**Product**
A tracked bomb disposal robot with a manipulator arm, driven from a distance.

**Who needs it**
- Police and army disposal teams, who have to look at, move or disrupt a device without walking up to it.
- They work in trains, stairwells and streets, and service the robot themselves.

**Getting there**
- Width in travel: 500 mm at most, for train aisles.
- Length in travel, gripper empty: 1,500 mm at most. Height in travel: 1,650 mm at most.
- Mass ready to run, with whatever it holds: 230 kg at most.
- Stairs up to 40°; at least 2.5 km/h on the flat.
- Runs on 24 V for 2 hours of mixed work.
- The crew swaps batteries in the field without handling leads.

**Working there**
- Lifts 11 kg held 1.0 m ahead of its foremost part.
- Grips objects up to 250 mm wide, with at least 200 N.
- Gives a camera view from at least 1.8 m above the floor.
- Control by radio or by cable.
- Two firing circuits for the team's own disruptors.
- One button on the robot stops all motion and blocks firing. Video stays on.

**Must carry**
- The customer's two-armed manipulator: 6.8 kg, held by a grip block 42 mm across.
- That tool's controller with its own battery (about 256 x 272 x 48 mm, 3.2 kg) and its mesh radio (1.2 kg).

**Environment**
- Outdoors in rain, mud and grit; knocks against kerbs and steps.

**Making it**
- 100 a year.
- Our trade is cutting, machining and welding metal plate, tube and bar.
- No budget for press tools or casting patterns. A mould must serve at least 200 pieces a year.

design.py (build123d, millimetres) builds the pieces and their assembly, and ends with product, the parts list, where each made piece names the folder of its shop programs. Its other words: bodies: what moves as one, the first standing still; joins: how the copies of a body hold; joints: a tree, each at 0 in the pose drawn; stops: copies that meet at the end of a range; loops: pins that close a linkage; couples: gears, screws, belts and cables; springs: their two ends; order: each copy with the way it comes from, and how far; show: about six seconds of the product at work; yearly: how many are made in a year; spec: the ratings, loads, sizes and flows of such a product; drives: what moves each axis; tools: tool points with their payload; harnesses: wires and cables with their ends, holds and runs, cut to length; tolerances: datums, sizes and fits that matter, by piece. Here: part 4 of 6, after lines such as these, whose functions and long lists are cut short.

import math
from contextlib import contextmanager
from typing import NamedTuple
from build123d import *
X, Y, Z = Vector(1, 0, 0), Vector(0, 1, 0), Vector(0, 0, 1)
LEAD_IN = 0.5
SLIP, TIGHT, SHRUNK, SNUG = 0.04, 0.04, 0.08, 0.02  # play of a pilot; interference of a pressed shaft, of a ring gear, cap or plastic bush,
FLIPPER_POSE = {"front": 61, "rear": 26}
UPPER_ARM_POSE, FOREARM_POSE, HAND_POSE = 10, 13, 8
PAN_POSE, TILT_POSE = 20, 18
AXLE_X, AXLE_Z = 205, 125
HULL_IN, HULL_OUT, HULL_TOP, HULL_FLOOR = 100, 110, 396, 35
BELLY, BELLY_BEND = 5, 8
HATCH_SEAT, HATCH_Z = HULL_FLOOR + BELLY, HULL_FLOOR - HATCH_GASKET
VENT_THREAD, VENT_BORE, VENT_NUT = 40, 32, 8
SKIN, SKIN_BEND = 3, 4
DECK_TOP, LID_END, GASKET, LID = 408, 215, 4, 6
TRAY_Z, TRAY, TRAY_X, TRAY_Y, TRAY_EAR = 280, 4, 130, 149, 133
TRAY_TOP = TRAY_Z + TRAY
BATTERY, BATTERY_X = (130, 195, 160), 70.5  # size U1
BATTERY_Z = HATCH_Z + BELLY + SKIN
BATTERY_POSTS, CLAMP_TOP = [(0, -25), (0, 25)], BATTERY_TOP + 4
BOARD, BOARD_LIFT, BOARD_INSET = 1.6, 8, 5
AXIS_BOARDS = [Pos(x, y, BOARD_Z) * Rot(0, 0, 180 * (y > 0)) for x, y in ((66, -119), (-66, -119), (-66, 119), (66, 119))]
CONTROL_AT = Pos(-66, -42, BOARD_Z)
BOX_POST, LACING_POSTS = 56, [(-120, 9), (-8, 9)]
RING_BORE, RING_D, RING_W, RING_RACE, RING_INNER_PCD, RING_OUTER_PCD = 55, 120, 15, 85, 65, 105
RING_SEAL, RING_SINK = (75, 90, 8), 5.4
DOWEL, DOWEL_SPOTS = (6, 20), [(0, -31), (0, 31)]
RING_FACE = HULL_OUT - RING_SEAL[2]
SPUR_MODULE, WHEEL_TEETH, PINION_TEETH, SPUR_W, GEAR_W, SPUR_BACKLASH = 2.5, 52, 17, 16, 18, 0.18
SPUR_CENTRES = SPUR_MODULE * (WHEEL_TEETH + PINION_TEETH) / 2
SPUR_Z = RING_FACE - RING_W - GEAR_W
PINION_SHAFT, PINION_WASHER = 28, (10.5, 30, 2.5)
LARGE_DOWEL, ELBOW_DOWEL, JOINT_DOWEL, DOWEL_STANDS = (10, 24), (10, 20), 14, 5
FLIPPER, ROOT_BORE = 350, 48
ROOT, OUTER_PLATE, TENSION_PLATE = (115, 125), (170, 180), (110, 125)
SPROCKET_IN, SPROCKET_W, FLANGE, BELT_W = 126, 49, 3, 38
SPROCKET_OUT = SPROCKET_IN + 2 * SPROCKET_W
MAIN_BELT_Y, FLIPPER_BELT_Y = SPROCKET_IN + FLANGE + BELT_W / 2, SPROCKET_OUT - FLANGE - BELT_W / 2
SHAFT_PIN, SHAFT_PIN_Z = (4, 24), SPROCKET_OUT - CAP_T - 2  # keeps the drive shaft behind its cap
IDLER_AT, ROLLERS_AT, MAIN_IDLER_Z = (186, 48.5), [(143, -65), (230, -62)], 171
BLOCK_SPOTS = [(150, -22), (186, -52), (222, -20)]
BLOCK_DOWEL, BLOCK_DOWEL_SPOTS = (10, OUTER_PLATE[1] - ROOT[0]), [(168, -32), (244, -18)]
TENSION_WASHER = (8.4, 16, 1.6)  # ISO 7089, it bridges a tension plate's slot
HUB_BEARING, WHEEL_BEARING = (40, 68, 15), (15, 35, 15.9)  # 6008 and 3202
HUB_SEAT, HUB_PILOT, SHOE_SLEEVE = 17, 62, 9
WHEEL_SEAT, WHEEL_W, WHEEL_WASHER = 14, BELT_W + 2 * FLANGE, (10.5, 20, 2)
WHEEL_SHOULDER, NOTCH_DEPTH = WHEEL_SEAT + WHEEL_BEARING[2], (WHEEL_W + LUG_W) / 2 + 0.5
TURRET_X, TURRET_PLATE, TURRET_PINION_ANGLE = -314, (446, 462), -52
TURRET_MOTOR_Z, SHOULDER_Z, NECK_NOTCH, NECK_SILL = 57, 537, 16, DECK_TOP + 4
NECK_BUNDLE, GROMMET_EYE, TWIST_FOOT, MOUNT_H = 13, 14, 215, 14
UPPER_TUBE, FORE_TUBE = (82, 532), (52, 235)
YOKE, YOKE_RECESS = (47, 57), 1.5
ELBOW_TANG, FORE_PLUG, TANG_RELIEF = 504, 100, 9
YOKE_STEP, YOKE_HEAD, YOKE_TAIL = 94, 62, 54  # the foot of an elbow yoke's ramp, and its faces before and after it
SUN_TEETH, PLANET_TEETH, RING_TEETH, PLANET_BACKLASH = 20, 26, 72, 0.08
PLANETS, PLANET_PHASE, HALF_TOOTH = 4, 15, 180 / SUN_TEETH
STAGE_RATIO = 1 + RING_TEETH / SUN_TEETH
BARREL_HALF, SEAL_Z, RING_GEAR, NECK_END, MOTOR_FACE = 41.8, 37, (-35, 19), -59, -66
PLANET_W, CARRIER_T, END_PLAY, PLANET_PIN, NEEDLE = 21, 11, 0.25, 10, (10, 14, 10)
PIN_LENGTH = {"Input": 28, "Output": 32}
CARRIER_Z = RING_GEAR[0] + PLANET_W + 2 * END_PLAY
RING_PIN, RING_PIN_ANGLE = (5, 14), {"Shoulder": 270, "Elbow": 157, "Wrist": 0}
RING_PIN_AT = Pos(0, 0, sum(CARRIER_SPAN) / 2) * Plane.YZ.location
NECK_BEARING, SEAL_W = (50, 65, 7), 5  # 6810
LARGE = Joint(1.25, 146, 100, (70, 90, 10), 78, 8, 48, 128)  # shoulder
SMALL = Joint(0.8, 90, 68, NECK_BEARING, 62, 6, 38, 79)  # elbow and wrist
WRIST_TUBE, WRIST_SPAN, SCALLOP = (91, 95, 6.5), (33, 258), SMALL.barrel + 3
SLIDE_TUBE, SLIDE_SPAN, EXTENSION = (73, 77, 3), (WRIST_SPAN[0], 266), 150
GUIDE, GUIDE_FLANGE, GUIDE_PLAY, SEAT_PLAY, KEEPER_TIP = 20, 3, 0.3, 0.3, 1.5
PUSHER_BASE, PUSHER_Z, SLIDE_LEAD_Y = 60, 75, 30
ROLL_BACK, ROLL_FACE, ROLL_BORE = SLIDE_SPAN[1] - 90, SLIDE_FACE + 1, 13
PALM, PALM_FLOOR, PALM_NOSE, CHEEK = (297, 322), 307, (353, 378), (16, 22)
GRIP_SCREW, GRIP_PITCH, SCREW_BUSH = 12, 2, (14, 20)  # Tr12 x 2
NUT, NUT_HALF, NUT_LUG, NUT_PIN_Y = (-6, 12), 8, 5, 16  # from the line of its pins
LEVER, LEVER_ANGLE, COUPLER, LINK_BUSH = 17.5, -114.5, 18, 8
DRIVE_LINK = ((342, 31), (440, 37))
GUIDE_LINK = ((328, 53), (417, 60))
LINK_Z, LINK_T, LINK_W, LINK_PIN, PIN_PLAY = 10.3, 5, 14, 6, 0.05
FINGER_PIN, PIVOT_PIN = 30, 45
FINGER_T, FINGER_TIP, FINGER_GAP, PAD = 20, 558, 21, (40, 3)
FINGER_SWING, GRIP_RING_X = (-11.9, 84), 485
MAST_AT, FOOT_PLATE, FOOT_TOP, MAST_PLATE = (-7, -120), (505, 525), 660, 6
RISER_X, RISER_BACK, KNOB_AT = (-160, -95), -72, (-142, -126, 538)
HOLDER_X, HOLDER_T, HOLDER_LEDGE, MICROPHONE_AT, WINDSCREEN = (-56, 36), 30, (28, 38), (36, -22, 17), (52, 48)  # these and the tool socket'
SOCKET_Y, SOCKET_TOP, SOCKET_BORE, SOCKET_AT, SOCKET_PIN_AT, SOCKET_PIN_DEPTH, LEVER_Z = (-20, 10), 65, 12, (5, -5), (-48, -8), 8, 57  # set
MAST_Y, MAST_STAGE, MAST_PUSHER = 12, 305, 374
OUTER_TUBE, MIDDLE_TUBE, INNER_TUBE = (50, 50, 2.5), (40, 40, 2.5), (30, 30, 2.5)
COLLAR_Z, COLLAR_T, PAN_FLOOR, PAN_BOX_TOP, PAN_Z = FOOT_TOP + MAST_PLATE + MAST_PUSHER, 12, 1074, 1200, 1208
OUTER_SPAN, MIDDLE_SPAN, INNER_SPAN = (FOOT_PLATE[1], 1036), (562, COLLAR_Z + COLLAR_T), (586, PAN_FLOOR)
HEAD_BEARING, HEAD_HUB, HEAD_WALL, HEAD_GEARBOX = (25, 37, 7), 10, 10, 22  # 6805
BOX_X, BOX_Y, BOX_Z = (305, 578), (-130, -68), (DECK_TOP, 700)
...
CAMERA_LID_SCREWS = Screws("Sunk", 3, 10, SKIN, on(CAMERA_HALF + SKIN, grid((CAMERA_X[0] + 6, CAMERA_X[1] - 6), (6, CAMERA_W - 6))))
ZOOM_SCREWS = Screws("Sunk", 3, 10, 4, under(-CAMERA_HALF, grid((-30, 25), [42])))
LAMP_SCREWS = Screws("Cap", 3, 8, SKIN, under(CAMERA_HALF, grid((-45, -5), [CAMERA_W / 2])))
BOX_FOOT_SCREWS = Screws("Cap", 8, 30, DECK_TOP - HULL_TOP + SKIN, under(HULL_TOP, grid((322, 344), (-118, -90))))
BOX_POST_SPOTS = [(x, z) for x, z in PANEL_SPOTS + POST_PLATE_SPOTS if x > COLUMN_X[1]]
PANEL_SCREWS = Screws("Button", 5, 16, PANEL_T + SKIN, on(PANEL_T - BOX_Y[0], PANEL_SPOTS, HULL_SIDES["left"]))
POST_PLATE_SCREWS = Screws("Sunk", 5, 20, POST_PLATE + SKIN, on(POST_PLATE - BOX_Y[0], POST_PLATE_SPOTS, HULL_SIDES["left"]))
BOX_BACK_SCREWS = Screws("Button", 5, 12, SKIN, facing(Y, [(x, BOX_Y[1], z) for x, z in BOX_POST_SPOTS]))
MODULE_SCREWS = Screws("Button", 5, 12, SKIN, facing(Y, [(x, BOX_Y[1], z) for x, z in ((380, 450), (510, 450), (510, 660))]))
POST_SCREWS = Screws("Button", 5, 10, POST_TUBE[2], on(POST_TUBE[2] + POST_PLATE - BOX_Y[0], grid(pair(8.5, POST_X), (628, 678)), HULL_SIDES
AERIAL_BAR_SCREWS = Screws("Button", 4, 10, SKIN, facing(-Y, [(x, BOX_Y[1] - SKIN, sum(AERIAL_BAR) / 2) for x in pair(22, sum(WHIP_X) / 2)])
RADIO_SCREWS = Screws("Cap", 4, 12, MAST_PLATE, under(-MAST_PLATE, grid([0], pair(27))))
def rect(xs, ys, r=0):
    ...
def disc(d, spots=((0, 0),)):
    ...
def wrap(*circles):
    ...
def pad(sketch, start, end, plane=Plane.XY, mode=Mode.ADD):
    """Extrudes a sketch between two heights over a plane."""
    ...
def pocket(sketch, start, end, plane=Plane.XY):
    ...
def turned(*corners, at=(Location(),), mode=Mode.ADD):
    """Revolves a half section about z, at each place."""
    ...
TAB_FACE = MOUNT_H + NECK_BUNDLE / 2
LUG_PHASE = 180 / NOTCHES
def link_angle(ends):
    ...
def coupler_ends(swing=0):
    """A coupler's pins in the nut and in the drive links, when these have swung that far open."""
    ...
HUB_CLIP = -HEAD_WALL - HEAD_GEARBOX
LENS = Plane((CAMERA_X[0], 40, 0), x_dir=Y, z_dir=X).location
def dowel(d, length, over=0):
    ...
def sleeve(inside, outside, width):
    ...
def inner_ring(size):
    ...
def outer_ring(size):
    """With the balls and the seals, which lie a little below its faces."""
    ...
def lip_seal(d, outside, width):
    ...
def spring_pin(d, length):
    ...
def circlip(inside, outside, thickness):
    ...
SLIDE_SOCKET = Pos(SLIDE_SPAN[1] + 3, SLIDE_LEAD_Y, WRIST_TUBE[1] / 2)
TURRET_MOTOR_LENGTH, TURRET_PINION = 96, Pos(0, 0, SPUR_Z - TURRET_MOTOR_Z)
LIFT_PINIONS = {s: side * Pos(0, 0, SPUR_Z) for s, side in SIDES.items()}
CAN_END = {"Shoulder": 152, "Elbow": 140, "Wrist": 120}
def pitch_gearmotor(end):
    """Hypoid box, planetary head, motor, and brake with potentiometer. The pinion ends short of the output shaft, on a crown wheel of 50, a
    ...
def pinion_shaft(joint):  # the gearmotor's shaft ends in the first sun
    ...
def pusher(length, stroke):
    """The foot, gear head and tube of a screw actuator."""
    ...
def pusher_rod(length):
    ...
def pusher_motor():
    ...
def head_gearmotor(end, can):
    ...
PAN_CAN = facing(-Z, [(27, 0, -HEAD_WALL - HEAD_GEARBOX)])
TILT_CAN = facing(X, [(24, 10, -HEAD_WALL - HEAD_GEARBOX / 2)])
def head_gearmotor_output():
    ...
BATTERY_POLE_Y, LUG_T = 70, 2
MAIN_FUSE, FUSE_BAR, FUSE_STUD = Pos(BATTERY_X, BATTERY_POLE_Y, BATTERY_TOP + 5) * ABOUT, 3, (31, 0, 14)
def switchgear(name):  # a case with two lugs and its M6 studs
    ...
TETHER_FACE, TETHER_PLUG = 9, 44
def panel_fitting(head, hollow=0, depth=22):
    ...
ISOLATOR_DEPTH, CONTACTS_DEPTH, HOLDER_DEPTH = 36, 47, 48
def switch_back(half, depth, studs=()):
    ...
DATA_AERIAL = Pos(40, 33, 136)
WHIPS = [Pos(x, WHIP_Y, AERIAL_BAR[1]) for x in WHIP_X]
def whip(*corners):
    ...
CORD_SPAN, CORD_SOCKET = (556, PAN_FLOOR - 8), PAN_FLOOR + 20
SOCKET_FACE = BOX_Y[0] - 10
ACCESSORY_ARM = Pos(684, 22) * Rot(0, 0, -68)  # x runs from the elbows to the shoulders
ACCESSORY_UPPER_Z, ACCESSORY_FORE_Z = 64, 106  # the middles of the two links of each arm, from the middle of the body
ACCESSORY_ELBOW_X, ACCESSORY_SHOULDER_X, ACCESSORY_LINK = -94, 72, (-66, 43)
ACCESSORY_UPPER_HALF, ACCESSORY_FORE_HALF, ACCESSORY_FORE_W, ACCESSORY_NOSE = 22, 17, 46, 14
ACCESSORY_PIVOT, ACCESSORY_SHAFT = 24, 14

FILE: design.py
def accessory_knuckle(span, half, pivot, link):
    """A chamfered joint housing, bored across for its pivot and in one end for the upper link."""
    with BuildPart() as part:
        pad(rect(span, pair(half)), *pair(ACCESSORY_UPPER_HALF))
        chamfer(part.edges(), 4)
        pocket(disc(ACCESSORY_PIVOT, [(pivot, 0)]), *pair(ACCESSORY_UPPER_HALF))
        pocket(disc(ACCESSORY_PIVOT), *pair(8, link), Plane.YZ)
    return part.part


def make_accessory_shoulder():
    return accessory_knuckle(pair(ACCESSORY_SHOULDER_X - ACCESSORY_LINK[1], ACCESSORY_SHOULDER_X), 30, ACCESSORY_SHOULDER_X, ACCESSORY_LINK[1])


def make_accessory_elbow():
    return accessory_knuckle(pair(ACCESSORY_LINK[0] - ACCESSORY_ELBOW_X, ACCESSORY_ELBOW_X), 19, ACCESSORY_ELBOW_X, ACCESSORY_LINK[0])


def make_accessory_upper_link():
    """A straight round link, with the collar of its roll joint at the shoulder."""
    start, end = ACCESSORY_LINK
    with BuildPart() as part:
        turned((0, start - 8), (ACCESSORY_PIVOT, start - 8), (ACCESSORY_PIVOT, start), (36, start, 2), (36, end - 34), (43, end - 26), (43, end, 2), (ACCESSORY_PIVOT, end), (ACCESSORY_PIVOT, end + 8), (0, end + 8), at=[ALONG_X])
    return part.part


def make_accessory_forearm():
    """A straight faceted link that tapers to its nose. It is folded back beside the upper link, on a pivot in the elbow."""
    gap, end = pair(ACCESSORY_UPPER_HALF, ACCESSORY_FORE_Z - ACCESSORY_UPPER_Z)
    rows = [(-122, 32, ACCESSORY_FORE_HALF - 4), (-108, ACCESSORY_FORE_W, ACCESSORY_FORE_HALF), (-14, ACCESSORY_FORE_W, ACCESSORY_FORE_HALF), (ACCESSORY_NOSE, 28, 11)]
    sections = []
    for x, w, half in rows:
        with BuildSketch(Plane.YZ.offset(x)) as section:
            Rectangle(w, 2 * half)
            chamfer(section.vertices(), 5)
        sections.append(section.sketch)
    with BuildPart() as part:
        loft(sections, ruled=True)
        turned((0, 0), (27, 0), (27, gap), (ACCESSORY_PIVOT, gap), (ACCESSORY_PIVOT, end, 1), (0, end), at=[Pos(ACCESSORY_ELBOW_X, 0)])
        pocket(disc(ACCESSORY_SHAFT), ACCESSORY_NOSE - 16, ACCESSORY_NOSE, Plane.YZ)
    return part.part


def make_accessory_cover():
    """The raised strip over the tendons, on both edges of a forearm."""
    with BuildPart() as part:
        pad(wrap((-66, 0, 11), (-27, 0, 11)), -ACCESSORY_FORE_W / 2, -ACCESSORY_FORE_W / 2 - 6, Plane.XZ)
        chamfer(part.faces().sort_by(Axis.Y)[-1].edges(), 2)
    return part.part


def make_accessory_grasper():
    """A shaft, a wrist and two jaws."""
    wrist = ACCESSORY_NOSE + 36
    with BuildPart() as part:
        turned((0, ACCESSORY_NOSE - 16), (ACCESSORY_SHAFT, ACCESSORY_NOSE - 16), (ACCESSORY_SHAFT, wrist - 4, 1), (0, wrist - 4), at=[ALONG_X])
        pad(disc(12, [(wrist, 0)]), *pair(4))
        for side in pair(1):
            pad(wrap((wrist, side * 2.8, 2.5), (wrist + 26, side * 4, 1)), *pair(2.5))
    return part.part


# ---------------------------------------------------------------- the sizes of the bought families


def make_ring_seal():
    return lip_seal(*RING_SEAL)


def make_dowel():
    return dowel(*DOWEL, over=0.01)


def make_elbow_dowel():
    return dowel(*ELBOW_DOWEL, over=0.01)


def make_large_dowel():
    return dowel(*LARGE_DOWEL, over=0.01)


def make_block_dowel():
    return dowel(*BLOCK_DOWEL, over=0.01)


def make_large_joint_dowel():
    return dowel(LARGE.screw, JOINT_DOWEL, over=0.01)


def make_small_joint_dowel():
    return dowel(SMALL.screw, JOINT_DOWEL, over=0.01)


def make_pinion_washer():
    return sleeve(*PINION_WASHER)


def make_wheel_washer():
    return sleeve(*WHEEL_WASHER)


def make_tension_washer():
    return sleeve(*TENSION_WASHER)


def make_hub_bearing_outer():
    return outer_ring(HUB_BEARING)


def make_hub_bearing_inner():
    return inner_ring(HUB_BEARING)


def make_spindle_circlip():
    return circlip(37.5, 47, 1.75)


def make_shaft_pin():
    return spring_pin(*SHAFT_PIN)


def make_wheel_bearing_outer():
    return outer_ring(WHEEL_BEARING)


def make_wheel_bearing_inner():
    return inner_ring(WHEEL_BEARING)


def make_wheel_circlip():
    return circlip(30, 37, 1.5)


def make_charging_socket():
    return panel_fitting(9)


def make_tether_socket():
    return panel_fitting(TETHER_FACE, 16)


def make_panel_nut():
    return sleeve(22, 29, 12)


def make_charging_fuse():
    return panel_fitting(12, depth=HOLDER_DEPTH)


def make_vent_nut():
    return sleeve(VENT_THREAD, VENT_THREAD + 10, VENT_NUT)


def make_stop_contacts():
    return switch_back(16, CONTACTS_DEPTH)


def make_arming_contacts():
    return switch_back(16, CONTACTS_DEPTH)


def make_isolator():
    return switch_back(26, ISOLATOR_DEPTH, grid(pair(15), [0]))


def make_traction_amplifier():
    return switchgear("Traction amplifier")


def make_fuse_block():
    return switchgear("Fuse block")


def make_contactor():
    return switchgear("Contactor")


def make_shoulder_bearing_outer():
    return outer_ring(LARGE.bearing)


def make_shoulder_bearing_inner():
    return inner_ring(LARGE.bearing)


def make_large_seal():
    return lip_seal(LARGE.bearing[0], LARGE.seal, SEAL_W)


def make_ring_pin():
    return dowel(*RING_PIN, over=0.01)


def make_output_planet_pin():
    return dowel(PLANET_PIN, PIN_LENGTH["Output"], over=0.01)


def make_needle_bearing():
    return sleeve(NEEDLE[0] + SLIP, NEEDLE[1] + TIGHT, NEEDLE[2])


def make_input_planet_pin():
    return dowel(PLANET_PIN, PIN_LENGTH["Input"], over=0.01)


def make_joint_bearing_outer():
    return outer_ring(NECK_BEARING)


def make_joint_bearing_inner():
    return inner_ring(NECK_BEARING)


def make_shoulder_gearmotor():
    return pitch_gearmotor(CAN_END["Shoulder"])


def make_shoulder_gearmotor_shaft():
    return pinion_shaft(LARGE)


def make_small_seal():
    return lip_seal(SMALL.bearing[0], SMALL.seal, SEAL_W)


def make_elbow_gearmotor():
    return pitch_gearmotor(CAN_END["Elbow"])


def make_elbow_gearmotor_shaft():
    return pinion_shaft(SMALL)


def make_wrist_gearmotor():
    return pitch_gearmotor(CAN_END["Wrist"])


def make_wrist_gearmotor_shaft():
    return pinion_shaft(SMALL)


def make_extension_actuator():
    return pusher(SLIDE_SPAN[1] - PUSHER_BASE, EXTENSION)


def make_extension_rod():
    return pusher_rod(SLIDE_SPAN[1] - PUSHER_BASE)


def make_extension_motor():
    return pusher_motor()


def make_screw_bush():
    return sleeve(GRIP_SCREW + PIN_PLAY, SCREW_BUSH[0] + TIGHT, SCREW_BUSH[1])


def make_link_bush():
    return sleeve(LINK_PIN + PIN_PLAY, LINK_BUSH + TIGHT, LINK_T)


def make_link_pin():
    return dowel(LINK_PIN, FINGER_PIN)


def make_pivot_pin():
    return dowel(LINK_PIN, PIVOT_PIN)


def make_mast_actuator():
    return pusher(MAST_PUSHER, MAST_STAGE)


def make_mast_rod():
    return pusher_rod(MAST_PUSHER)


def make_mast_motor():
    return pusher_motor()


def make_mast_cord():
    return sleeve(9, 22, CORD_SPAN[1] - CORD_SPAN[0])


def make_head_bearing_outer():
    return outer_ring(HEAD_BEARING)


def make_head_bearing_inner():
    return inner_ring(HEAD_BEARING)


def make_pan_gearmotor():
    return head_gearmotor(38, PAN_CAN)


def make_pan_gearmotor_output():
    return head_gearmotor_output()


def make_tilt_gearmotor():
    return head_gearmotor(24, TILT_CAN)


def make_tilt_gearmotor_output():
    return head_gearmotor_output()


def make_data_whip():
    return whip((18, 0), (14, 56), (7, 60), (6, 120), (2, 124), (1.5, 776), (0, 776))


def make_audio_whip():
    return whip((14, 0), (14, 12), (9, 14), (9, 230, 2), (0, 230))


def make_video_whip():
    return whip((15, 0), (15, 40), (10, 46), (10, 255), (4, 325), (0, 325))


# ---------------------------------------------------------------- putting it together

COPIES, BODIES, SCREWS = {}, {"hull": []}, {}
JOINS, JOINTS, COUPLES, LOOPS, DRIVES, STOPS = [], [], [], [], [], []
BENCH = [[]]
HERE, TRAVEL = Location(), 120


def point(frame, *xyz):
    return [round(v, 3) for v in (frame * Pos(*(xyz or (0, 0, 0)))).position]


def heading(frame, way):
    return [round(v, 6) for v in (frame * Pos(way)).position - frame.position]


def number(piece, body, place):
    COPIES.setdefault(piece, []).append(place)
    name = f"{piece}-{len(COPIES[piece])}"
    BODIES.setdefault(body, []).append(name)
    return name


def step(names, frame, way):
    """way: a direction in that frame, as long as the travel if that isn't the usual one; or a list of moves outward; or how it is put in place."""
    if isinstance(way, Vector):
        how = {"from": heading(frame, way.normalized()), "travel": round(way.length) if way.length > 2 else TRAVEL}
    else:
        how = {"in_place": way} if isinstance(way, str) else {"path": [heading(frame, move) for move in way]}
    BENCH[-1].append({"put": names, **how})


def join(name, **kinds):
    JOINS.extend([name, other, kind] for kind, others in kinds.items() for other in ([others] if isinstance(others, str) else others))


def put(piece, body, place=HERE, way=Z, **joins):
    """One copy, which comes from that way in its own frame."""
    name = number(piece, body, place)
    step([name], place, way)
    join(name, **joins)
    return name


def unit(place, way, *parts):
    """The parts (piece, body, and a further shift) of a bought unit, in one step."""
    names = [number(piece, body, place * shift[0] if shift else place) for piece, body, *shift in parts]
    step(names, place, way)
    return names


def bearing(name, place, way, outer, inner):
    return unit(place, way, (f"{name} outer", outer), (f"{name} inner", inner))


def fasten(screws, body, frame=HERE, keep=lambda at: True):
    """All screws are set with thread locker, which also seals those that go through the hull."""
    piece, sets = f"{screws.head} screw M{screws.d}x{screws.length}", {}
    SCREWS[piece] = {"bought": f"{STANDARD[screws.head]} M{screws.d}x{screws.length}", "finish": "stainless steel"}
    for seat in (frame * seat for seat in screws.seats if keep(seat.position)):
        sets.setdefault(tuple(heading(seat, Z)), []).append(number(piece, body, seat))
    for way, names in sets.items():
        step(names, HERE, Vector(way) * (screws.length + 15))


@contextmanager
def group(name, frame=HERE, way=Z):
    """What is put inside is built aside, and then comes from that way."""
    BENCH.append([])
    yield
    steps = BENCH.pop()
    BENCH[-1].append({"group": name, "steps": steps})
    step([f"@{name}"], frame, way)


def axis(name, parent, child, frame, way=Z, kind="hinge", **more):
    """A hinge's range, and what must have moved before it, are kept by the controller."""
    JOINTS.append({"name": name, "type": kind, "on": parent, "moves": child, "at": point(frame), "axis": heading(frame, way), **more})


def couple(follows, drive, between, **more):
    COUPLES.append({"follows": follows, "drive": drive, "between": between, **more})


def drive(name, by, rated, peak, speed, brake=True):
    DRIVES.append({"joint": name, "by": by, "rated": rated, "peak": peak, "speed": speed, "brake": brake})


def breakout(frame, at, along):
    return {"at": point(frame, *at), "along": heading(frame, Vector(along).normalized())}


def tie(host, frame, at, up, along, d):
    """A tie round a bundle of that diameter, on a mount that is bonded to the host."""
    seat = frame * Plane(at, x_dir=along, z_dir=up).location
    return {"tie": put("Tie mount", next(body for body, copies in BODIES.items() if host in copies), seat, Z * 18, glue=host), **breakout(seat, (0, 0, MOUNT_H + d / 2), X)}


def meshed(direction, wheel_angle):
    """The angle of a pinion that lies in that direction from its wheel."""
    return direction + 180 + 180 / PINION_TEETH + (direction - wheel_angle) * WHEEL_TEETH / PINION_TEETH


def fit_hull():
    """The roller rings' seats are only roughed in the loose plates, and are bored and faced in line once the hull is welded."""
    pans = [put("Belly pan", "hull")]
    put("Harness tab", "hull", way=X, weld=pans[0])
    sills = [put("Hatch sill", "hull", ABOUT, weld=pans[0])]
    plates = [put("Left hull side", "hull", way=-Y)]
    pans.append(put("Tail pan", "hull", way=Y))
    sills.append(put("Hatch sill", "hull", weld=pans[1]))
    plates.append(put("Right hull side", "hull", way=Y))
    for plate, turn in zip(plates, (180, 0)):
        join(plate, weld=pans + sills)
        floor = put("Body floor", "hull", Rot(0, 0, turn), Y, weld=plate)
        wall = put("Body side", "hull", Rot(0, 0, turn), Y, weld=[plate, floor])
        put("Body rim", "hull", Rot(0, 0, turn), weld=[plate, wall])


def fit_ring(frame, fixed, moving, turn, plate):
    """A roller ring with its seal, in a hull side or the turret deck."""
    unit(frame * Pos(0, 0, RING_FACE - RING_W), -Z, ("Roller ring outer", fixed), ("Roller ring inner", moving, turn))
    fasten(RING_SCREWS, fixed, frame)
    put("Ring seal", fixed, frame * Pos(0, 0, RING_FACE), press=plate)


def fit_dowels(piece, host, body, places, travel=40):
    for name in unit(places[0], Z * travel, *[(piece, body, places[0].inverse() * place) for place in places]):
        join(name, press=host)


def fit_pinion(shaft, place):
    pinion = put("Pinion", shaft, place)
    put("Pinion washer", shaft, place * Pos(0, 0, SPUR_W))
    fasten(PINION_SCREW, shaft, place)
    return pinion


def fit_wheel(piece, name, carrier, place, screws=WHEEL_SCREW):
    with group(name, place):
        wheel = put(piece, name, place)
        outer, inner = bearing("Wheel bearing", place * Pos(0, 0, WHEEL_SEAT), -Z, name, carrier)
        join(outer, press=wheel)
        put("Wheel circlip", name, place * Pos(0, 0, WHEEL_SEAT) * FLIP, snap=wheel)
        put("Wheel stud", carrier, place, -Z, press=inner)
        if piece == "Tip wheel":
            put("Tip cap", name, place, press=wheel)
    put("Wheel washer", carrier, place * Pos(0, 0, WHEEL_SHOULDER))
    fasten(screws, carrier, place)
    if screws is TENSION_SCREW:
        put("Tension nut", carrier, place * Pos(0, 0, OUTER_PLATE[0] - OUTER_PLATE[1]) * FLIP, Z * 20)
    axis(name, carrier, name, place * Pos(0, 0, WHEEL_W / 2), Z * -heading(place, Z)[1])
    return wheel


SPROCKETS, AXIS_COPIES, HULL_TIES, PACK_TIES = {}, [], {}, {}  # the ties hold the turret harness, and keep leads off the battery pack
AXLE_SIDES = {"front": {1: "right", -1: "left"}, "rear": {1: "left", -1: "right"}}  # 1 is the driven side


def fit_axle(end):
    axle, lift, gears = AXLES[end], Rot(0, 0, FLIPPER_POSE[end]), {}
    for s, side in AXLE_SIDES[end].items():
        body, frame = f"{end} {side} flipper", axle * lift * SIDES[s]
        fit_ring(axle * SIDES[s], "hull", body, Rot(0, 0, s * FLIPPER_POSE[end]), f"{side.title()} hull side-1")
        gears[s] = put("Gear wheel", body, frame * Pos(0, 0, SPUR_Z), -Z)
        fasten(GEAR_SCREWS, body, frame)
        fit_dowels("Dowel", put("Spindle", body, frame), body, on(ROOT[0] - DOWEL[1] / 2, DOWEL_SPOTS, frame))
        axis(f"{end} flippers" if s == 1 else body, "hull", body, frame * Pos(0, 0, RING_FACE - RING_W / 2), Z * s, range=pair(90, -FLIPPER_POSE[end]))

    shaft, side = f"{end} lift shaft", AXLE_SIDES[end][1]
    turn = Pos(0, SPUR_CENTRES) * Rot(0, 0, meshed(90, FLIPPER_POSE[end]))
    walls = {1: axle, -1: axle * Rot(0, 180, 0)}
    with group(f"{end} drives", axle, Y * 340):
        put("Drive plate", "hull", axle)
        lift_motor = unit(axle, -Z, ("Lift gearmotor", "hull"), ("Lift gearmotor shaft", shaft, turn))
        fasten(LIFT_MOTOR_SCREWS, "hull", axle)
        track_motor = unit(axle, -Z, ("Track gearmotor", "hull"), ("Track gearmotor output", f"{end} {side} hub", lift * Rot(0, 0, LUG_PHASE)))
        fasten(TRACK_MOTOR_SCREWS, "hull", axle)
        put("Steady plate", "hull", walls[-1])
        pinions = {s: fit_pinion(shaft, axle * turn * seat) for s, seat in LIFT_PINIONS.items()}
    for s, wall in walls.items():
        fit_dowels("Large dowel", f"{AXLE_SIDES[end][s].title()} hull side-1", "hull", on(HULL_OUT - LARGE_DOWEL[1], RIB_DOWELS, wall))
        fasten(RIB_SCREWS, "hull", wall)
    fasten(BOSS_SCREW, "hull", axle)
    for s, body in ((s, f"{end} {side} flipper") for s, side in AXLE_SIDES[end].items()):
        with group(f"{body} root", axle * lift, Z * s):
            root = put("Flipper root", body, axle * lift * Pos(0, 0, s * sum(ROOT) / 2), Z * s)
            fit_dowels("Block dowel", root, body, [axle * lift * Pos(*p, s * ROOT[0]) * SIDES[s] for p in BLOCK_DOWEL_SPOTS])
        fasten(ROOT_SCREWS, body, axle * lift * SIDES[s])
    axis(shaft, "hull", shaft, axle * turn)
    couple(shaft, f"{end} flippers", [pinions[1], gears[1]], ratio=-WHEEL_TEETH / PINION_TEETH)
    couple(f"{end} {AXLE_SIDES[end][-1]} flipper", shaft, [gears[-1], pinions[-1]], ratio=-PINION_TEETH / WHEEL_TEETH)
    drive(f"{end} flippers", lift_motor, 520, 700, 10)
    drive(f"{side} track", track_motor, 95, 150, 450)


def fit_hub(end, s):
    side = AXLE_SIDES[end][s]
    body, hub, arm = f"{end} {side} flipper", f"{end} {side} hub", AXLES[end] * Rot(0, 0, FLIPPER_POSE[end])
    frame, joint = arm * SIDES[s] * Rot(0, 0, LUG_PHASE), f"{side} track" if s == 1 else hub
    faces = frame * Pos(0, 0, SPROCKET_IN), frame * Pos(0, 0, SPROCKET_OUT) * FLIP
    spindle = next(name for name in BODIES[body] if name.startswith("Spindle"))
    with group(hub, frame):
        SPROCKETS[side, s] = []
        for face in faces:
            SPROCKETS[side, s].append(put("Sprocket", hub, face, -Z))
            outer, inner = bearing("Hub bearing", face * Pos(0, 0, HUB_SEAT), -Z, hub, body)
            join(outer, press=SPROCKETS[side, s][-1])
            join(inner, press=spindle)
            if face is faces[0]:
                put("Hub sleeve", hub, face * Pos(0, 0, SPROCKET_W))
        fasten(HUB_SCREWS, hub, faces[1])
    put("Spindle circlip", body, frame * Pos(0, 0, SPROCKET_OUT - HUB_SEAT), snap=spindle)
    if s == 1:
        with group(f"{side} drive shaft", frame, Z * 200):
            shaft = put("Drive shaft", hub, frame)
            put("Shaft pin", hub, frame * Pos(0, SHAFT_PIN[1] / 2, SHAFT_PIN_Z) * Plane.XZ.location, press=shaft)
            put("Drive cap", hub, faces[1], -Z, press=shaft)
        fasten(DRIVE_CAP_SCREWS, hub, faces[1])
    else:
        put("Idle cap", hub, faces[1], -Z)
        fasten(IDLE_CAP_SCREWS, hub, faces[1])
    axis(joint, "hull", hub, frame * Pos(0, 0, SPROCKET_IN + SPROCKET_W), Z * -heading(frame, Z)[1])


def fit_belt(piece, body, place):
    return put(piece, body, place, "wound", overmould=put(f"{piece} cords", body, place, "wound"))


def fit_flipper_track(end, s):
    side = AXLE_SIDES[end][s]
    name, arm = f"{end} {side}", AXLES[end] * Rot(0, 0, FLIPPER_POSE[end])
    body, seat = f"{name} flipper", lambda x, y: arm * Pos(x, y, s * OUTER_PLATE[1]) * SIDES[s]
    put("Flipper block", body, arm * Pos(0, 0, s * (ROOT[1] + OUTER_PLATE[0]) / 2), Z * s)
    put("Flipper plate", body, arm * Pos(0, 0, s * sum(OUTER_PLATE) / 2), Z * s)
    fasten(BLOCK_SCREWS._replace(seats=[seat(*p) for p in BLOCK_SPOTS]), body)
    wheels = {"tip wheel": fit_wheel("Tip wheel", f"{name} tip wheel", body, seat(FLIPPER, 0) * Rot(0, 0, 15 * s))}
    for k, spot in enumerate(ROLLERS_AT, 1):
        fit_wheel("Roller", f"{name} roller {k}", body, seat(*spot))
    track = fit_belt("Flipper belt", body, arm * Pos(0, 0, s * FLIPPER_BELT_Y))
    wheels["idler"] = fit_wheel("Flipper idler", f"{name} idler", body, seat(*IDLER_AT), TENSION_SCREW)
    for kind, wheel in wheels.items():
        couple(f"{name} {kind}", f"{side} track" if s == 1 else f"{name} hub", [wheel, SPROCKETS[side, s][1]], belt=track, crossed=kind == "idler")


def fit_main_track(side, idle_end):
    frame = HULL_SIDES[side]
    shoe = put("Track shoe", "hull", frame)
    for seat in SHOE_SCREWS.seats:
        put("Shoe sleeve", "hull", frame * seat * FLIP, -Z, press=shoe)
    fasten(SHOE_SCREWS, "hull", frame)
    put("Tension plate", "hull", frame)
    for seat in TENSION_PLATE_SCREWS.seats:
        put("Tension washer", "hull", frame * seat * Pos(0, 0, -TENSION_WASHER[2]))
    fasten(TENSION_PLATE_SCREWS, "hull", frame)
    track = fit_belt("Main belt", "hull", HULL_SIDES["left"] * Pos(0, 0, MAIN_BELT_Y if side == "left" else -MAIN_BELT_Y))
    idler = fit_wheel("Main idler", f"{side} main idler", "hull", frame * Pos(0, MAIN_IDLER_Z, TENSION_PLATE[1]))
    couple(f"{side} main idler", f"{side} track", [idler, SPROCKETS[side, 1][0]], belt=track, crossed=True)
    couple(f"{idle_end} {side} hub", f"{side} track", [SPROCKETS[side, -1][0], SPROCKETS[side, 1][0]], belt=track)


def fit_pack():
    """The batteries and their fuse stand on the hatch. The robot rises on its flippers for a change of pack, which plugs itself in as it goes up."""
    with group("battery pack", way=-Z * 240):
        hatch = put("Battery hatch", "hull")
        put("Battery tray", "hull", weld=hatch)
        put("Hatch gasket", "hull", Pos(0, 0, HATCH_Z + BELLY), glue=hatch)
        for place in on(BATTERY_Z, BATTERY_POSTS):
            put("Battery post", "hull", place)
        fasten(BATTERY_POST_SCREWS, "hull")
        for x in pair(BATTERY_X):
            put("Battery", "hull", Pos(x, 0, BATTERY_Z), Z * 200)
        put("Battery clamp", "hull")
        put("Pack plug", "hull")
        fasten(BATTERY_CLAMP_SCREWS, "hull")
        put("Main fuse", "hull", MAIN_FUSE)
        for (battery, y), stack in zip(grid(COPIES["Battery"], pair(BATTERY_POLE_Y)), (LUG_T, LUG_T, LUG_T, FUSE_BAR)):
            put("Pole nut", "hull", battery * Pos(0, y, BATTERY[2] + 5 + stack))
    fasten(HATCH_SCREWS, "hull")

def fit_electrics():
    for side, frame in HULL_SIDES.items():
        put("Battery pad", "hull", frame * Pos(0, 150, HULL_IN) * FLIP, -Y * 260, glue=f"{side.title()} hull side-1")
    fasten(DRAIN_SCREW, "hull")
    for piece, place in (("Charging socket", CHARGE_SOCKET), ("Charging fuse", CHARGE_FUSE), ("Tether socket", TETHER_SOCKET), ("Vent", AIR_INLET), ("Vent", AIR_OUTLET)):
        put(piece, "hull", place)
        put("Vent nut" if piece == "Vent" else "Panel nut", "hull", place * Pos(0, 0, -BELLY) * FLIP, Z * (HOLDER_DEPTH if place is CHARGE_FUSE else 18))
    for back, front, place in (("Arming contacts", "Arming key", ARMING_KEY), ("Isolator", "Isolator key", ISOLATOR)):
        put(back, "hull", place, -Z)
        put(front, "hull", place)
    HULL_TIES.update({
        "twist": tie("Harness tab-1", HERE, (TURRET_X, -TAB_FACE, TWIST_FOOT), Y, Z, NECK_BUNDLE),
        "side 1": tie("Right hull side-1", HERE, (TURRET_X + 10, HULL_IN, 270), -Y, (0.3, 0, 1), NECK_BUNDLE),
        "side 2": tie("Right hull side-1", HERE, (-AXLE_X, HULL_IN, 345), -Y, X, NECK_BUNDLE)})
    PACK_TIES["Right track"] = {"tie": tie("Left hull side-1", HERE, (0, -HULL_IN, 260), Y, X, 10)}
    put("Drive camera", "hull", DRIVE_CAMERA)
    fasten(DRIVE_CAMERA_SCREWS, "hull", DRIVE_CAMERA)
    with group("board tray", way=Z * 140):
        put("Board tray", "hull")
        for place in on(TRAY_TOP, LACING_POSTS):
            put("Box post", "hull", place)
        fasten(LACING_FOOT_SCREWS, "hull")
        put("Pack socket", "hull", way=-Z)
        fasten(PACK_SOCKET_SCREWS, "hull")
        for name, at in (("Battery plus", (112, 12)), ("Battery minus", (80, -22))):
            PACK_TIES[name] = {"tie": tie("Board tray-1", HERE, (*at, TRAY_Z), -Z, (1, 0.2, 0), 8)}
        put("Lacing bar", "hull")
        fasten(LACING_SCREWS, "hull")
        for name, (place, _) in SWITCHGEAR.items():
            put(name, "hull", place)
        fasten(SWITCHGEAR_SCREWS, "hull")
        unit(Pos(0, 0, -BOARD_LIFT), Z, *[("Standoff", "hull", foot) for foot in BOARD_FEET])
        put("Control board", "hull", CONTROL_AT)
        for k, place in enumerate(AXIS_BOARDS):
            AXIS_COPIES.append(put("Axis board" if k < 2 else "Small axis board", "hull", place))
        fasten(BOARD_SCREWS, "hull")
    fasten(TRAY_SCREWS, "hull")
    fasten(EARTH_SCREW, "hull")


def fit_turret():
    turn = Rot(0, 0, meshed(TURRET_PINION_ANGLE, 0))
    with group("turret deck", way=Z * 160):
        fit_ring(TURRET, "hull", "turret", HERE, put("Turret deck", "hull"))
        put("Deck lip", "hull", ABOUT, -Z)
        fasten(LIP_SCREWS, "hull", ABOUT)
        wheel = put("Gear wheel", "turret", TURRET * Pos(0, 0, SPUR_Z), -Z)
        fasten(GEAR_SCREWS, "turret", TURRET)
        fit_dowels("Dowel", put("Turret neck", "turret", Pos(TURRET_X, 0)), "turret", on(TURRET_PLATE[0] - DOWEL[1] / 2, DOWEL_SPOTS, Pos(TURRET_X, 0)))
        with group("turret drive", way=-Z):
            put("Turret motor plate", "hull", TURRET_MOTOR)
            motor = unit(TURRET_MOTOR, -Z, ("Turret gearmotor", "hull"), ("Turret gearmotor shaft", "turret pinion", turn))
            fasten(TURRET_MOTOR_SCREWS, "hull", TURRET_MOTOR)
            pinion = fit_pinion("turret pinion", TURRET_MOTOR * turn * TURRET_PINION)
        fit_dowels("Large dowel", "Turret deck-1", "hull", on(HULL_OUT - TURRET_MOTOR_Z - LARGE_DOWEL[1], TURRET_DOWELS, TURRET_MOTOR))
        fasten(TURRET_DECK_SCREWS, "hull", TURRET_MOTOR)
    fasten(DECK_SCREWS, "hull", keep=lambda at: at.X < 0)  # decks and camera covers are bedded in a sealant that isn't drawn
    put("Turret plate", "turret")  # over the harness, which has been drawn up through the neck and laid in its notch
    fasten(NECK_SCREWS, "turret")
    axis("turret", "hull", "turret", TURRET * Pos(0, 0, RING_FACE - RING_W / 2), range=pair(90), after={"shoulder": -50, "front flippers": -45})
    axis("turret pinion", "hull", "turret pinion", TURRET_MOTOR)
    couple("turret pinion", "turret", [pinion, wheel], ratio=-WHEEL_TEETH / PINION_TEETH)
    drive("turret", motor, 120, 180, 15)


SUN_TURN = Rot(0, 0, PLANET_PHASE - HALF_TOOTH)


def fit_stage(name, stage, size, joint, frame, z, carrier, body, carrier_joint, ring):
    """The planets on their pins. Gives the first one and its joint."""
    planets, name = [], f"{name} {stage.lower()}"
    for k in range(PLANETS):
        place, wheel = frame * Rot(0, 0, PLANET_PHASE + 360 * k / PLANETS) * Pos(joint.orbit, 0, z), f"{name} planet {k + 1}"
        put(f"{stage} planet pin", body, place * Pos(0, 0, LEAD_IN), -Z, press=carrier)
        with group(wheel, place, -Z):
            planets.append(put(f"{size} planet", wheel, place))
            for side in SIDES.values():
                put("Needle bearing", wheel, place * Pos(0, 0, PLANET_W / 2) * side, press=planets[k])
        axis(wheel, body, wheel, place * Pos(0, 0, PLANET_W / 2))
        couple(wheel, carrier_joint, [planets[k], ring], ratio=-RING_TEETH / PLANET_TEETH, planet=True)
    return planets[0], f"{name} planet 1"


def fit_barrel(name, title, joint, frame, inner, outer):
    """A barrel with its two planetary stages. Gives a planet of the first stage and its joint."""
    size, stage = "Large" if joint is LARGE else "Small", f"{name} carrier"
    barrel = put(f"{title} barrel", inner, frame)
    rings = bearing("Shoulder bearing" if joint is LARGE else "Joint bearing", frame * Pos(0, 0, SEAL_Z - joint.bearing[2]), -Z, inner, outer[0])
    join(rings[0], press=barrel)
    gears = frame * Rot(0, 0, outer[1])
    carrier = put(f"{size} output carrier", outer[0], gears, -Z, press=rings[1])
    put(f"{size} seal", inner, frame * Pos(0, 0, BARREL_HALF - SEAL_W), press=barrel)
    fit_dowels(f"{size} joint dowel", carrier, outer[0], on(YOKE[0] + YOKE_RECESS + DOWEL_STANDS - JOINT_DOWEL, output_dowels(joint), gears))
    pinned = frame * Rot(0, 0, RING_PIN_ANGLE[title])
    ring = put(f"{size} ring gear", inner, pinned, -Z, press=barrel)
    put("Ring pin", inner, pinned * RING_PIN_AT * Pos(0, 0, joint.ring / 2 - 4), press=[barrel, ring])
    wheel, wheel_joint = fit_stage(name, "Output", size, joint, gears, RING_GEAR[1] - END_PLAY - PLANET_W, carrier, outer[0], name, ring)
    with group(stage, frame, -Z):
        carrier = put(f"{size} first carrier", stage, gears * SUN_TURN)
        pinion = put(f"{size} sun", stage, gears * SUN_TURN, glue=carrier)  # a spline, set with retaining compound
    axis(stage, inner, stage, frame * Pos(0, 0, CARRIER_Z + CARRIER_T / 2))
    couple(stage, wheel_joint, [pinion, wheel], ratio=-STAGE_RATIO * PLANET_TEETH / RING_TEETH, planet=True)
    first = fit_stage(name, "Input", size, joint, gears, RING_GEAR[0] + END_PLAY, carrier, stage, stage, ring)
    put(f"{size} motor cap", inner, frame, -Z)
    fasten(cap_screws(joint), inner, frame)
    return first


def fit_yokes(title, joint, frame, inner, outer, face=YOKE[1]):
    with group(f"{title.lower()} idle yoke", frame, -Z):
        plate = put(f"{title} idle yoke", outer, frame)
        rings = bearing("Joint bearing", frame * Pos(0, 0, -YOKE[1]), -Z, outer, inner)
    cap = f"{'Large' if joint is LARGE else 'Small'} motor cap"
    join(rings[0], press=plate)
    join(rings[1], press=f"{cap}-{len(COPIES[cap])}")
    put(f"{title} drive yoke", outer, frame)
    fasten(output_screws(joint, face), outer, frame)


def fit_gearmotor(name, title, frame, gears, inner, first):
    shaft = f"{name} motor shaft"
    put("Motor flange", inner, frame, -Z * 30)
    fasten(MOTOR_FLANGE_SCREWS, inner, frame)
    motor = unit(frame, -Z * 60, (f"{title} gearmotor", inner), (f"{title} gearmotor shaft", shaft, frame.inverse() * gears * SUN_TURN))
    fasten(GEARMOTOR_SCREWS, inner, frame)
    axis(shaft, inner, shaft, frame * Pos(0, 0, MOTOR_FACE - 15))
    couple(shaft, first[1], [motor[1], first[0]], ratio=-STAGE_RATIO * PLANET_TEETH / RING_TEETH, planet=True)
    return motor


SHOULDER_MOTOR, ELBOW_MOTOR, WRIST_MOTOR = SHOULDER * Rot(0, 0, 180), ELBOW * Rot(0, 0, 270), WRIST * Rot(0, 0, 180)


def fit_arm():
    with group("shoulder barrel"):
        first = fit_barrel("shoulder", "Shoulder", LARGE, SHOULDER, "turret", ("upper arm", 180 - UPPER_ARM_POSE))
    fasten(SHOULDER_FOOT_SCREWS, "turret")
    fit_yokes("Shoulder", LARGE, UPPER * FLIP, "turret", "upper arm")
    axis("shoulder", "turret", "upper arm", SHOULDER, range=(-180, 1))
    with group("upper arm", UPPER, X):
        put("Upper arm tube", "upper arm", UPPER)
        put("Tube plug", "upper arm", UPPER * FLIP * Pos(UPPER_TUBE[0], 0), -X)
    fit_dowels("Large dowel", "Shoulder drive yoke-1", "upper arm", on(YOKE[1] - LARGE_DOWEL[1], yoke_dowels(UPPER_TUBE[0]), UPPER * FLIP))
    fasten(yoke_screws(UPPER_TUBE[0]), "upper arm", UPPER)
    drive("shoulder", fit_gearmotor("shoulder", "Shoulder", SHOULDER_MOTOR, UPPER * FLIP, "turret", first), 420, 560, 10)
    for place in facing(Y, REST_SPOTS):
        put("Arm rest", "upper arm", UPPER * place)
    fasten(REST_SCREWS, "upper arm", UPPER)

    with group("elbow barrel", UPPER, [X * 77, Y * TRAVEL]):
        first = fit_barrel("elbow", "Elbow", SMALL, ELBOW, "upper arm", ("forearm", 180 - UPPER_ARM_POSE - FOREARM_POSE))
    fasten(tang_screws(ELBOW_TANG), "upper arm", UPPER)
    fit_yokes("Elbow", SMALL, FORE, "upper arm", "forearm", YOKE_HEAD)
    drive("elbow", fit_gearmotor("elbow", "Elbow", ELBOW_MOTOR, FORE, "upper arm", first), 170, 255, 12)
    axis("elbow", "upper arm", "forearm", ELBOW, range=(-200, 3), after={"shoulder": -60})
    with group("forearm", FORE, X * 140):
        put("Forearm tube", "forearm", FORE)
        put("Tube plug", "forearm", FORE * Pos(FORE_PLUG, 0), -X)
    fit_dowels("Elbow dowel", "Elbow drive yoke-1", "forearm", on(YOKE_TAIL - ELBOW_DOWEL[1], yoke_dowels(FORE_PLUG), FORE))
    fasten(ELBOW_YOKE_SCREWS, "forearm", FORE)
    put("Firing box", "forearm", FORE, -Y)
    fasten(FIRING_BOX_SCREWS, "forearm", FORE)

    with group("wrist barrel", FORE, X):
        first = fit_barrel("wrist pitch", "Wrist", SMALL, WRIST, "forearm", ("wrist", FOREARM_POSE - HAND_POSE))
    fasten(tang_screws(FORE_TUBE[1]), "forearm", FORE)
    fit_yokes("Wrist", SMALL, HAND * FLIP, "forearm", "wrist")
    drive("wrist pitch", fit_gearmotor("wrist pitch", "Wrist", WRIST_MOTOR, HAND * FLIP, "forearm", first), 100, 180, 13)
    axis("wrist pitch", "forearm", "wrist", WRIST, range=pair(90, HAND_POSE - FOREARM_POSE), after={"shoulder": -100, "elbow": -70})


def fit_slide(name, parent, child, frame, way, travel, actuator, force, speed):
    axis(name, parent, child, frame, way, "slide", range=(0, travel))
    STOPS.extend({"joint": name, "at": at, "between": actuator[:2]} for at in (0, travel))
    drive(name, actuator[:2], force, 1.5 * force, speed, brake=False)  # the lead screw locks itself


def fit_wrist():
    with group("wrist tube", HAND, X):
        tube = put("Wrist tube", "wrist", HAND)
        for side in SIDES.values():
            put("Wrist wiper", "wrist", HAND * side * WRIST_SLIDER, -Z, glue=tube)
        with group("slide", HAND, X * 240):
            slide = put("Slide tube", "slide", HAND)
            put("Slide plate", "slide", HAND, X, weld=slide)
            with group("roll and grip drives", HAND, -X * 340):
                roll = unit(HAND, X, ("Roll actuator", "slide"), ("Roll actuator output", "palm"))
                grip = unit(HAND, -X * 200, ("Grip gearmotor", "palm"), ("Grip gearmotor shaft", "grip screw"))
                fasten(GRIP_MOTOR_SCREWS, "palm", HAND)
            fasten(ROLL_SCREWS, "slide", HAND)
            put("Slide bulkhead", "slide", HAND, -X)
            fasten(BULKHEAD_SCREWS, "slide", HAND)
            put("Wrist guide", "wrist", HAND * WRIST_GUIDE, -Z * 240, glue=tube)
            put("Wrist slider", "slide", HAND * WRIST_SLIDER, -Z, glue=slide)
            fasten(slider_keepers(SLIDE_TUBE), "slide", HAND * WRIST_SLIDER)
            put("Slide socket", "slide", HAND * SLIDE_SOCKET, glue="Slide plate-1")
        fasten(guide_keepers(WRIST_TUBE), "wrist", HAND * WRIST_GUIDE)
    fit_dowels("Large joint dowel", "Wrist drive yoke-1", "wrist", on(YOKE[1] - JOINT_DOWEL, WRIST_DOWELS, HAND * FLIP))
    fasten(WRIST_YOKE_SCREWS, "wrist", HAND)
    with group("extension actuator", HAND):
        put("Actuator bracket", "wrist", HAND)
        actuator = unit(HAND * HAND_PUSHER, Z, ("Extension actuator", "wrist"), ("Extension rod", "slide"), ("Extension motor", "wrist"))
        fasten(PUSHER_SCREWS, "wrist", HAND * HAND_PUSHER)
    fasten(BRACKET_SCREWS, "wrist", HAND)
    fasten(EXTENSION_ROD_SCREW, "slide", HAND)
    with group("arm camera", HAND, Y):
        put("Camera rail", "wrist", HAND)
        unit(HAND, Y, ("Arm camera", "wrist"), ("Arm camera hood", "wrist"))
        fasten(ARM_CAMERA_SCREWS, "wrist", HAND)
    fasten(RAIL_SCREWS, "wrist", HAND)
    fit_slide("extension", "wrist", "slide", HAND * Pos(WRIST_SPAN[1] - GUIDE, 0), X, EXTENSION, actuator, 800, 10)
    axis("wrist roll", "slide", "palm", HAND * Pos(SLIDE_SPAN[1] - 10, 0), X)
    drive("wrist roll", roll, 25, 40, 48)
    drive("grip", grip, 5, 6, 360, brake=False)  # the lead screw locks itself


def grip_angle(swing):
    """How far the grip's screw turns to swing the links that far open."""
    return round(360 * (coupler_ends(swing)[0][0] - coupler_ends()[0][0]) / GRIP_PITCH)


def fit_links(name, frame, level, cheek=None):
    """A finger's drive link and guide link at one level. The pair that lies on the first cheek brings the pins."""
    for piece, ends, spots in (("Drive link", DRIVE_LINK, [polar(LEVER, LEVER_ANGLE)]), ("Guide link", GUIDE_LINK, [])):
        body, at = f"{name} {piece.lower()}s", frame * Pos(*ends[0]) * Rot(0, 0, link_angle(ends))
        place = Pos(0, 0, level * (LINK_Z + LINK_T / 2)) * at
        upright = lambda spot, length: HAND * Pos(*point(at, *spot)[:2], -length / 2)
        if spots:
            with group(f"{body} {level}", HAND):
                link = put(piece, body, HAND * place)
                put("Link bush", body, HAND * place * Pos(0, 0, -LINK_T / 2), press=link)
        else:
            link = number(piece, body, HAND * place)
            step([link], HAND, Z)
        if cheek:
            put("Pivot pin", "palm", upright((0, 0), PIVOT_PIN), press=cheek)
            for spot in [(math.dist(*ends), 0), *spots]:
                put("Link pin", body, upright(spot, FINGER_PIN))
        join(link, press=[copy for copy in BODIES[body] if copy.startswith("Link pin")])


def fit_coupler(name, frame, level):
    ends = [point(frame, *end)[:2] for end in coupler_ends()]
    put("Coupler", f"{name} couplers", HAND * Pos(*ends[0]) * Rot(0, 0, link_angle(ends)) * SIDES[level], Z * level)


def fit_finger(name, frame):
    """The nut pushes the bell cranks through two couplers, and the guide links keep the finger nearly parallel."""
    finger, drive_links, guide_links, couplers = (f"{name} {part}" for part in ("finger", "drive links", "guide links", "couplers"))
    with group(finger, HAND):
        put("Finger pad", finger, frame * Pos(FINGER_TIP, FINGER_GAP + PAD[1]) * Rot(90, 0, 0), glue=put("Finger", finger, frame))
    for parent, child, spot in (("grip nut", couplers, coupler_ends()[0]), ("palm", drive_links, DRIVE_LINK[0]), (drive_links, finger, DRIVE_LINK[1]), ("palm", guide_links, GUIDE_LINK[0])):
        axis(child, parent, child, frame * Pos(*spot))
    for between, spot in (([couplers, drive_links], coupler_ends()[1]), ([finger, guide_links], GUIDE_LINK[1])):
        LOOPS.append({"between": between, "at": point(frame, *spot, 0), "axis": heading(frame, Z)})


def fit_gripper():
    """Its linkage is laid up on one cheek, and the screw then draws it on to the palm."""
    fingers, nut_at = {"upper": HERE, "lower": FLIP}, HAND * Pos(coupler_ends()[0][0], 0)
    with group("roll collar", HAND, X):
        put("Screw bush", "palm", HAND * Pos(ROLL_FACE, 0) * ALONG_X, press=put("Roll collar", "palm", HAND * ALONG_X))
    put("Palm", "palm", HAND, X)
    fasten(PALM_SCREWS, "palm", HAND)
    with group("gripper", HAND, X):
        cheek = put("Cheek", "palm", HAND * FLIP)
        nose = put("Palm nose", "palm", HAND)
        for name, frame in fingers.items():
            fit_links(name, frame, -1, cheek)
            fit_coupler(name, frame, -1)
        with group("grip nut", HAND):
            nut = put("Grip nut", "grip nut", nut_at)
            fit_dowels("Dowel", nut, "grip nut", on(-DOWEL[1] / 2, grid([0], pair(NUT_PIN_Y)), nut_at))
        for name, frame in fingers.items():
            fit_coupler(name, frame, 1)
            fit_finger(name, HAND * frame)
            fit_links(name, frame, 1)
        put("Cheek", "palm", HAND, press=[copy for copy in BODIES["palm"] if copy.startswith("Pivot pin")])
        fasten(CHEEK_SCREWS, "palm", HAND, keep=lambda at: at.X > PALM[1])
    fasten(CHEEK_SCREWS, "palm", HAND, keep=lambda at: at.X < PALM[1])
    shut, wide = (grip_angle(swing) for swing in FINGER_SWING)
    axis("grip", "palm", "grip screw", HAND * Pos(ROLL_FACE + SCREW_BUSH[1] / 2, 0), -X, range=(shut, wide))
    axis("grip nut", "palm", "grip nut", nut_at, X, "slide")
    couple("grip nut", "grip", [nut, "Grip gearmotor shaft-1"], ratio=GRIP_PITCH / 360)
    STOPS.extend([{"joint": "grip", "at": shut, "between": ["Finger pad-1", "Finger pad-2"]}, {"joint": "grip", "at": wide, "between": [nut, nose]}])


def build_mast():
    foot = put("Foot plate", "turret", MAST)
    outer = put("Outer mast tube", "turret", MAST, weld=foot)
    box = put("Foot box", "turret", MAST, Z * 520, weld=foot)
    put("Foot lid", "turret", MAST, Z * 400, weld=[box, outer])
    lower = unit(MAST * LOWER_PUSHER, Z, ("Mast actuator", "turret"), ("Mast rod", "middle mast"), ("Mast motor", "turret"))
    fasten(PUSHER_SCREWS, "turret", MAST * LOWER_PUSHER)
    column = lambda z: MAST * Pos(0, MAST_Y, z)
    with group("middle mast", way=Z * 500):
        middle = put("Middle mast tube", "middle mast", MAST)
        put("Mast collar", "middle mast", MAST, weld=middle)
        put("Hanger rod", "middle mast", MAST, -Z)
        fasten(HANGER_SCREW, "middle mast", MAST)
        with group("inner mast", way=Z * 500):
            inner = put("Inner mast tube", "inner mast", MAST)
            floor = put("Pan floor", "inner mast", MAST, weld=inner)
            put("Pan box", "inner mast", MAST, weld=floor)
            put("Middle mast guide", "middle mast", MAST * MIDDLE_GUIDE, -Z * 500)
            put("Inner mast slider", "inner mast", MAST * INNER_SLIDER, -Z)
            fasten(slider_keepers(INNER_TUBE), "inner mast", MAST * INNER_SLIDER)
            upper = unit(MAST * UPPER_PUSHER, Z, ("Mast actuator", "inner mast"), ("Mast rod", "middle mast"), ("Mast motor", "inner mast"))
            fasten(PUSHER_SCREWS, "inner mast", MAST * UPPER_PUSHER)
        fasten(guide_keepers(MIDDLE_TUBE), "middle mast", MAST * MIDDLE_GUIDE)
        put("Outer mast guide", "turret", MAST * OUTER_GUIDE, -Z * 500)
        put("Middle mast slider", "middle mast", MAST * MIDDLE_SLIDER, -Z)
        fasten(slider_keepers(MIDDLE_TUBE), "middle mast", MAST * MIDDLE_SLIDER)
        put("Hanger foot", "middle mast", MAST, -Y)
        fasten(HANGER_FOOT_SCREWS, "middle mast", MAST)
    fasten(guide_keepers(OUTER_TUBE), "turret", MAST * OUTER_GUIDE)
    fasten(LOWER_ROD_SCREW, "middle mast", MAST)
    unit(column(0), -Z * (CORD_SOCKET - FOOT_PLATE[0] + 10), ("Cord foot", "turret"), ("Mast cord", "turret", Pos(0, 0, CORD_SPAN[0])), ("Cord head", "inner mast"))  # whole, and head first
    put("Panel nut", "inner mast", column(PAN_FLOOR + MAST_PLATE), Z * 150)
    put("Foot cover", "turret", MAST, -Z)
    fasten(FOOT_COVER_SCREWS, "turret", MAST)
    fit_slide("mast lift", "turret", "middle mast", column(OUTER_SPAN[1]), Z, MAST_STAGE, lower, 150, 12.5)
    fit_slide("mast lift upper", "middle mast", "inner mast", column(MIDDLE_SPAN[1]), Z, MAST_STAGE, upper, 150, 12.5)  # both actuators run from one channel, as one axis


def fit_mast():
    put("Riser", "turret")
    with group("mast"):
        build_mast()
    fasten(RISER_SCREWS, "turret")
    with group("microphone", way=-Y):
        holder = put("Microphone holder", "turret", Pos(KNOB_AT))
        join(unit(Pos(KNOB_AT) * Pos(MICROPHONE_AT), X, ("Microphone", "turret"), ("Windscreen", "turret"))[0], glue=holder)
        fit_dowels("Dowel", put("Tool socket", "turret", Pos(KNOB_AT)), "turret", on(SOCKET_TOP - SOCKET_PIN_DEPTH, [SOCKET_PIN_AT], Pos(KNOB_AT)))
        fasten(TOOL_SOCKET_SCREWS, "turret", Pos(KNOB_AT))
        put("Clamp lever", "turret", Pos(KNOB_AT) * Pos(LEVER_SCREW.seats[0].position) * HULL_SIDES["left"] * Rot(0, 0, -112))
    unit(KNOB_SCREW.seats[0], Z, ("Star knob", "turret"), ("Knob cap", "turret"))


def fit_head_drive(name, frame, wall, parent, child, travel):
    rings = bearing("Head bearing", frame * Pos(0, 0, -HEAD_BEARING[2]), Z, parent, child)
    join(rings[0], press=wall)
    turn = Rot(0, 0, PAN_POSE if name == "pan" else -TILT_POSE)
    motor = unit(frame, -Z, (f"{name.title()} gearmotor", parent), (f"{name.title()} gearmotor output", child, turn))
    fasten(HEAD_MOTOR_SCREWS, parent, frame)
    axis(name, parent, child, frame, range=travel)
    drive(name, motor, 5, 7, 30, brake=False)  # the gearing locks itself behind a slip clutch
    return rings[1]


def fit_head():
    clip = Pos(0, 0, HUB_CLIP) * FLIP
    with group("pan drive"):
        pan_seat = fit_head_drive("pan", MAST * Pos(0, 0, PAN_Z), put("Pan lid", "inner mast", MAST), "inner mast", "head", pair(180, -PAN_POSE))
        with group("tilt drive"):
            housing = put("Tilt housing", "head", PAN)
            hub = put("Head hub", "head", PAN, -Z, press=pan_seat)
            fasten(HEAD_HUB_SCREWS, "head", PAN)
            tilt_seat = fit_head_drive("tilt", PAN * TILT_AXIS, housing, "head", "camera", pair(90, TILT_POSE))
        put("Hub circlip", "head", PAN * clip, snap=hub)
    fasten(PAN_LID_SCREWS, "inner mast", MAST)
    with group("mast camera", CAMERA, Y):
        case = put("Camera case", "camera", CAMERA)
        hub = put("Head hub", "camera", CAMERA * CAMERA_HUB, -Z, press=tilt_seat)
        fasten(HEAD_HUB_SCREWS, "camera", CAMERA * CAMERA_HUB)
        put("Camera window", "camera", CAMERA * LENS, -Z, glue=case)
        put("Zoom camera", "camera", CAMERA)
        fasten(ZOOM_SCREWS, "camera", CAMERA)
    put("Hub circlip", "camera", CAMERA * CAMERA_HUB * clip, snap=hub)


def close_head():
    with group("lamp", CAMERA):
        put("Camera lid", "camera", CAMERA)
        put("Lamp", "camera", CAMERA)
        fasten(LAMP_SCREWS, "camera", CAMERA)
    fasten(CAMERA_LID_SCREWS, "camera", CAMERA)
    put("Tilt cover", "head", PAN, -Y)
    fasten(TILT_COVER_SCREWS, "head", PAN)
    put("Tilt side cap", "head", PAN, -Y)
    fasten(SIDE_CAP_SCREWS, "head", PAN)


PLUG_AT = HULL_SIDES["left"] * Pos(*PANEL_SOCKETS[4][:2], -SOCKET_FACE)

def fit_rear():
    with group("rear deck"):
        put("Rear deck", "hull")
        put("Deck lip", "hull", way=-Z)
        fasten(LIP_SCREWS, "hull")
        put("Stop contacts", "hull", STOP_BUTTON, -Z)
        put("Stop button", "hull", STOP_BUTTON)
        put("Box back", "hull")
        put("Aerial bar", "hull", way=Y)
        fasten(AERIAL_BAR_SCREWS, "hull")
        unit(HERE, -Y, ("Accessory controller", "hull"), ("Panel sockets", "hull"), ("Switch guard", "hull"))
        fasten(MODULE_SCREWS, "hull")
        put("Box column", "hull", way=-Y)
        fasten(BOX_FOOT_SCREWS, "hull")
        for place in facing(-Y, [(x, BOX_Y[1] - SKIN, z) for x, z in BOX_POST_SPOTS]):
            put("Box post", "hull", place)
        fasten(BOX_BACK_SCREWS, "hull")
        put("Data radio", "hull", DATA_RADIO)
        fasten(DATA_RADIO_SCREWS, "hull", DATA_RADIO)
    fasten(DECK_SCREWS, "hull", keep=lambda at: at.X > 0)
    for piece, screws in (("Box face", None), ("Connector panel", PANEL_SCREWS), ("Post plate", POST_PLATE_SCREWS)):
        put(piece, "hull", way=-Y)
        if screws:
            fasten(screws, "hull")
    with group("radio post", way=-Y):
        put("Radio seat", "hull", GREEN_RADIO, weld=put("Radio post", "hull"))
        unit(GREEN_RADIO, Z, ("Mesh radio", "hull"), ("Radio aerials", "hull"))
        fasten(RADIO_SCREWS, "hull", GREEN_RADIO)
    fasten(POST_SCREWS, "hull")
    put("Angled plug", "hull", PLUG_AT, press="Panel sockets-1")  # plugged in and latched


def close_hull():
    put("Neck grommet", "turret", Pos(TURRET_X + 27, 0, NECK_SILL) * ALONG_X, [Z * 14, X * 90], glue="Turret neck-1")
    put("Lid gasket", "hull")
    with group("lid", way=[Z * 18, Y * 340]):
        put("Lid", "hull")
        unit(SPEAKER, Z, ("Speaker", "hull"), ("Speaker cap", "hull"))
        fasten(SPEAKER_SCREWS, "hull", SPEAKER)
        put("Tether post", "hull", Pos(LEAD_POST_SCREW.seats[0].position + Z * LID))
        fasten(LEAD_POST_SCREW, "hull")
    for side in pair(1):
        step([number("Lid screw", "hull", seat) for seat in LID_SCREWS.seats if seat.position.Y * side > 0], HERE, [Z * 25, Y * 300 * side])
    put("Data whip", "hull", DATA_RADIO * DATA_AERIAL)
    put("Audio whip", "hull", WHIPS[0])
    put("Video whip", "hull", WHIPS[1])
    join(unit(HERE, X * 30, ("Tether plug", "hull", TETHER_SOCKET), ("Tether lead", "hull"))[0], press="Tether socket-1")  # plugged in and latched


def fit_accessory():
    arms = []
    for side in SIDES.values():
        upper, fore = (ACCESSORY_ARM * side * Pos(0, 0, -z) for z in (ACCESSORY_UPPER_Z, ACCESSORY_FORE_Z))
        places = ("shoulder", upper), ("upper link", upper), ("elbow", upper), ("forearm", fore), ("cover", fore), ("cover", fore * FLIP), ("grasper", fore)
        arms += [(f"Accessory {piece}", "accessory", at) for piece, at in places]
    unit(HAND, -Z, ("Accessory grip", "accessory"), ("Accessory body", "accessory"), ("Accessory eyes", "accessory"), *arms)
    axis("accessory", "palm", "accessory", HAND * Pos(GRIP_RING_X, 0), -Z, "slide", range=(0, 200), comes_out=True, after={"grip": grip_angle(20)})


fit_hull()
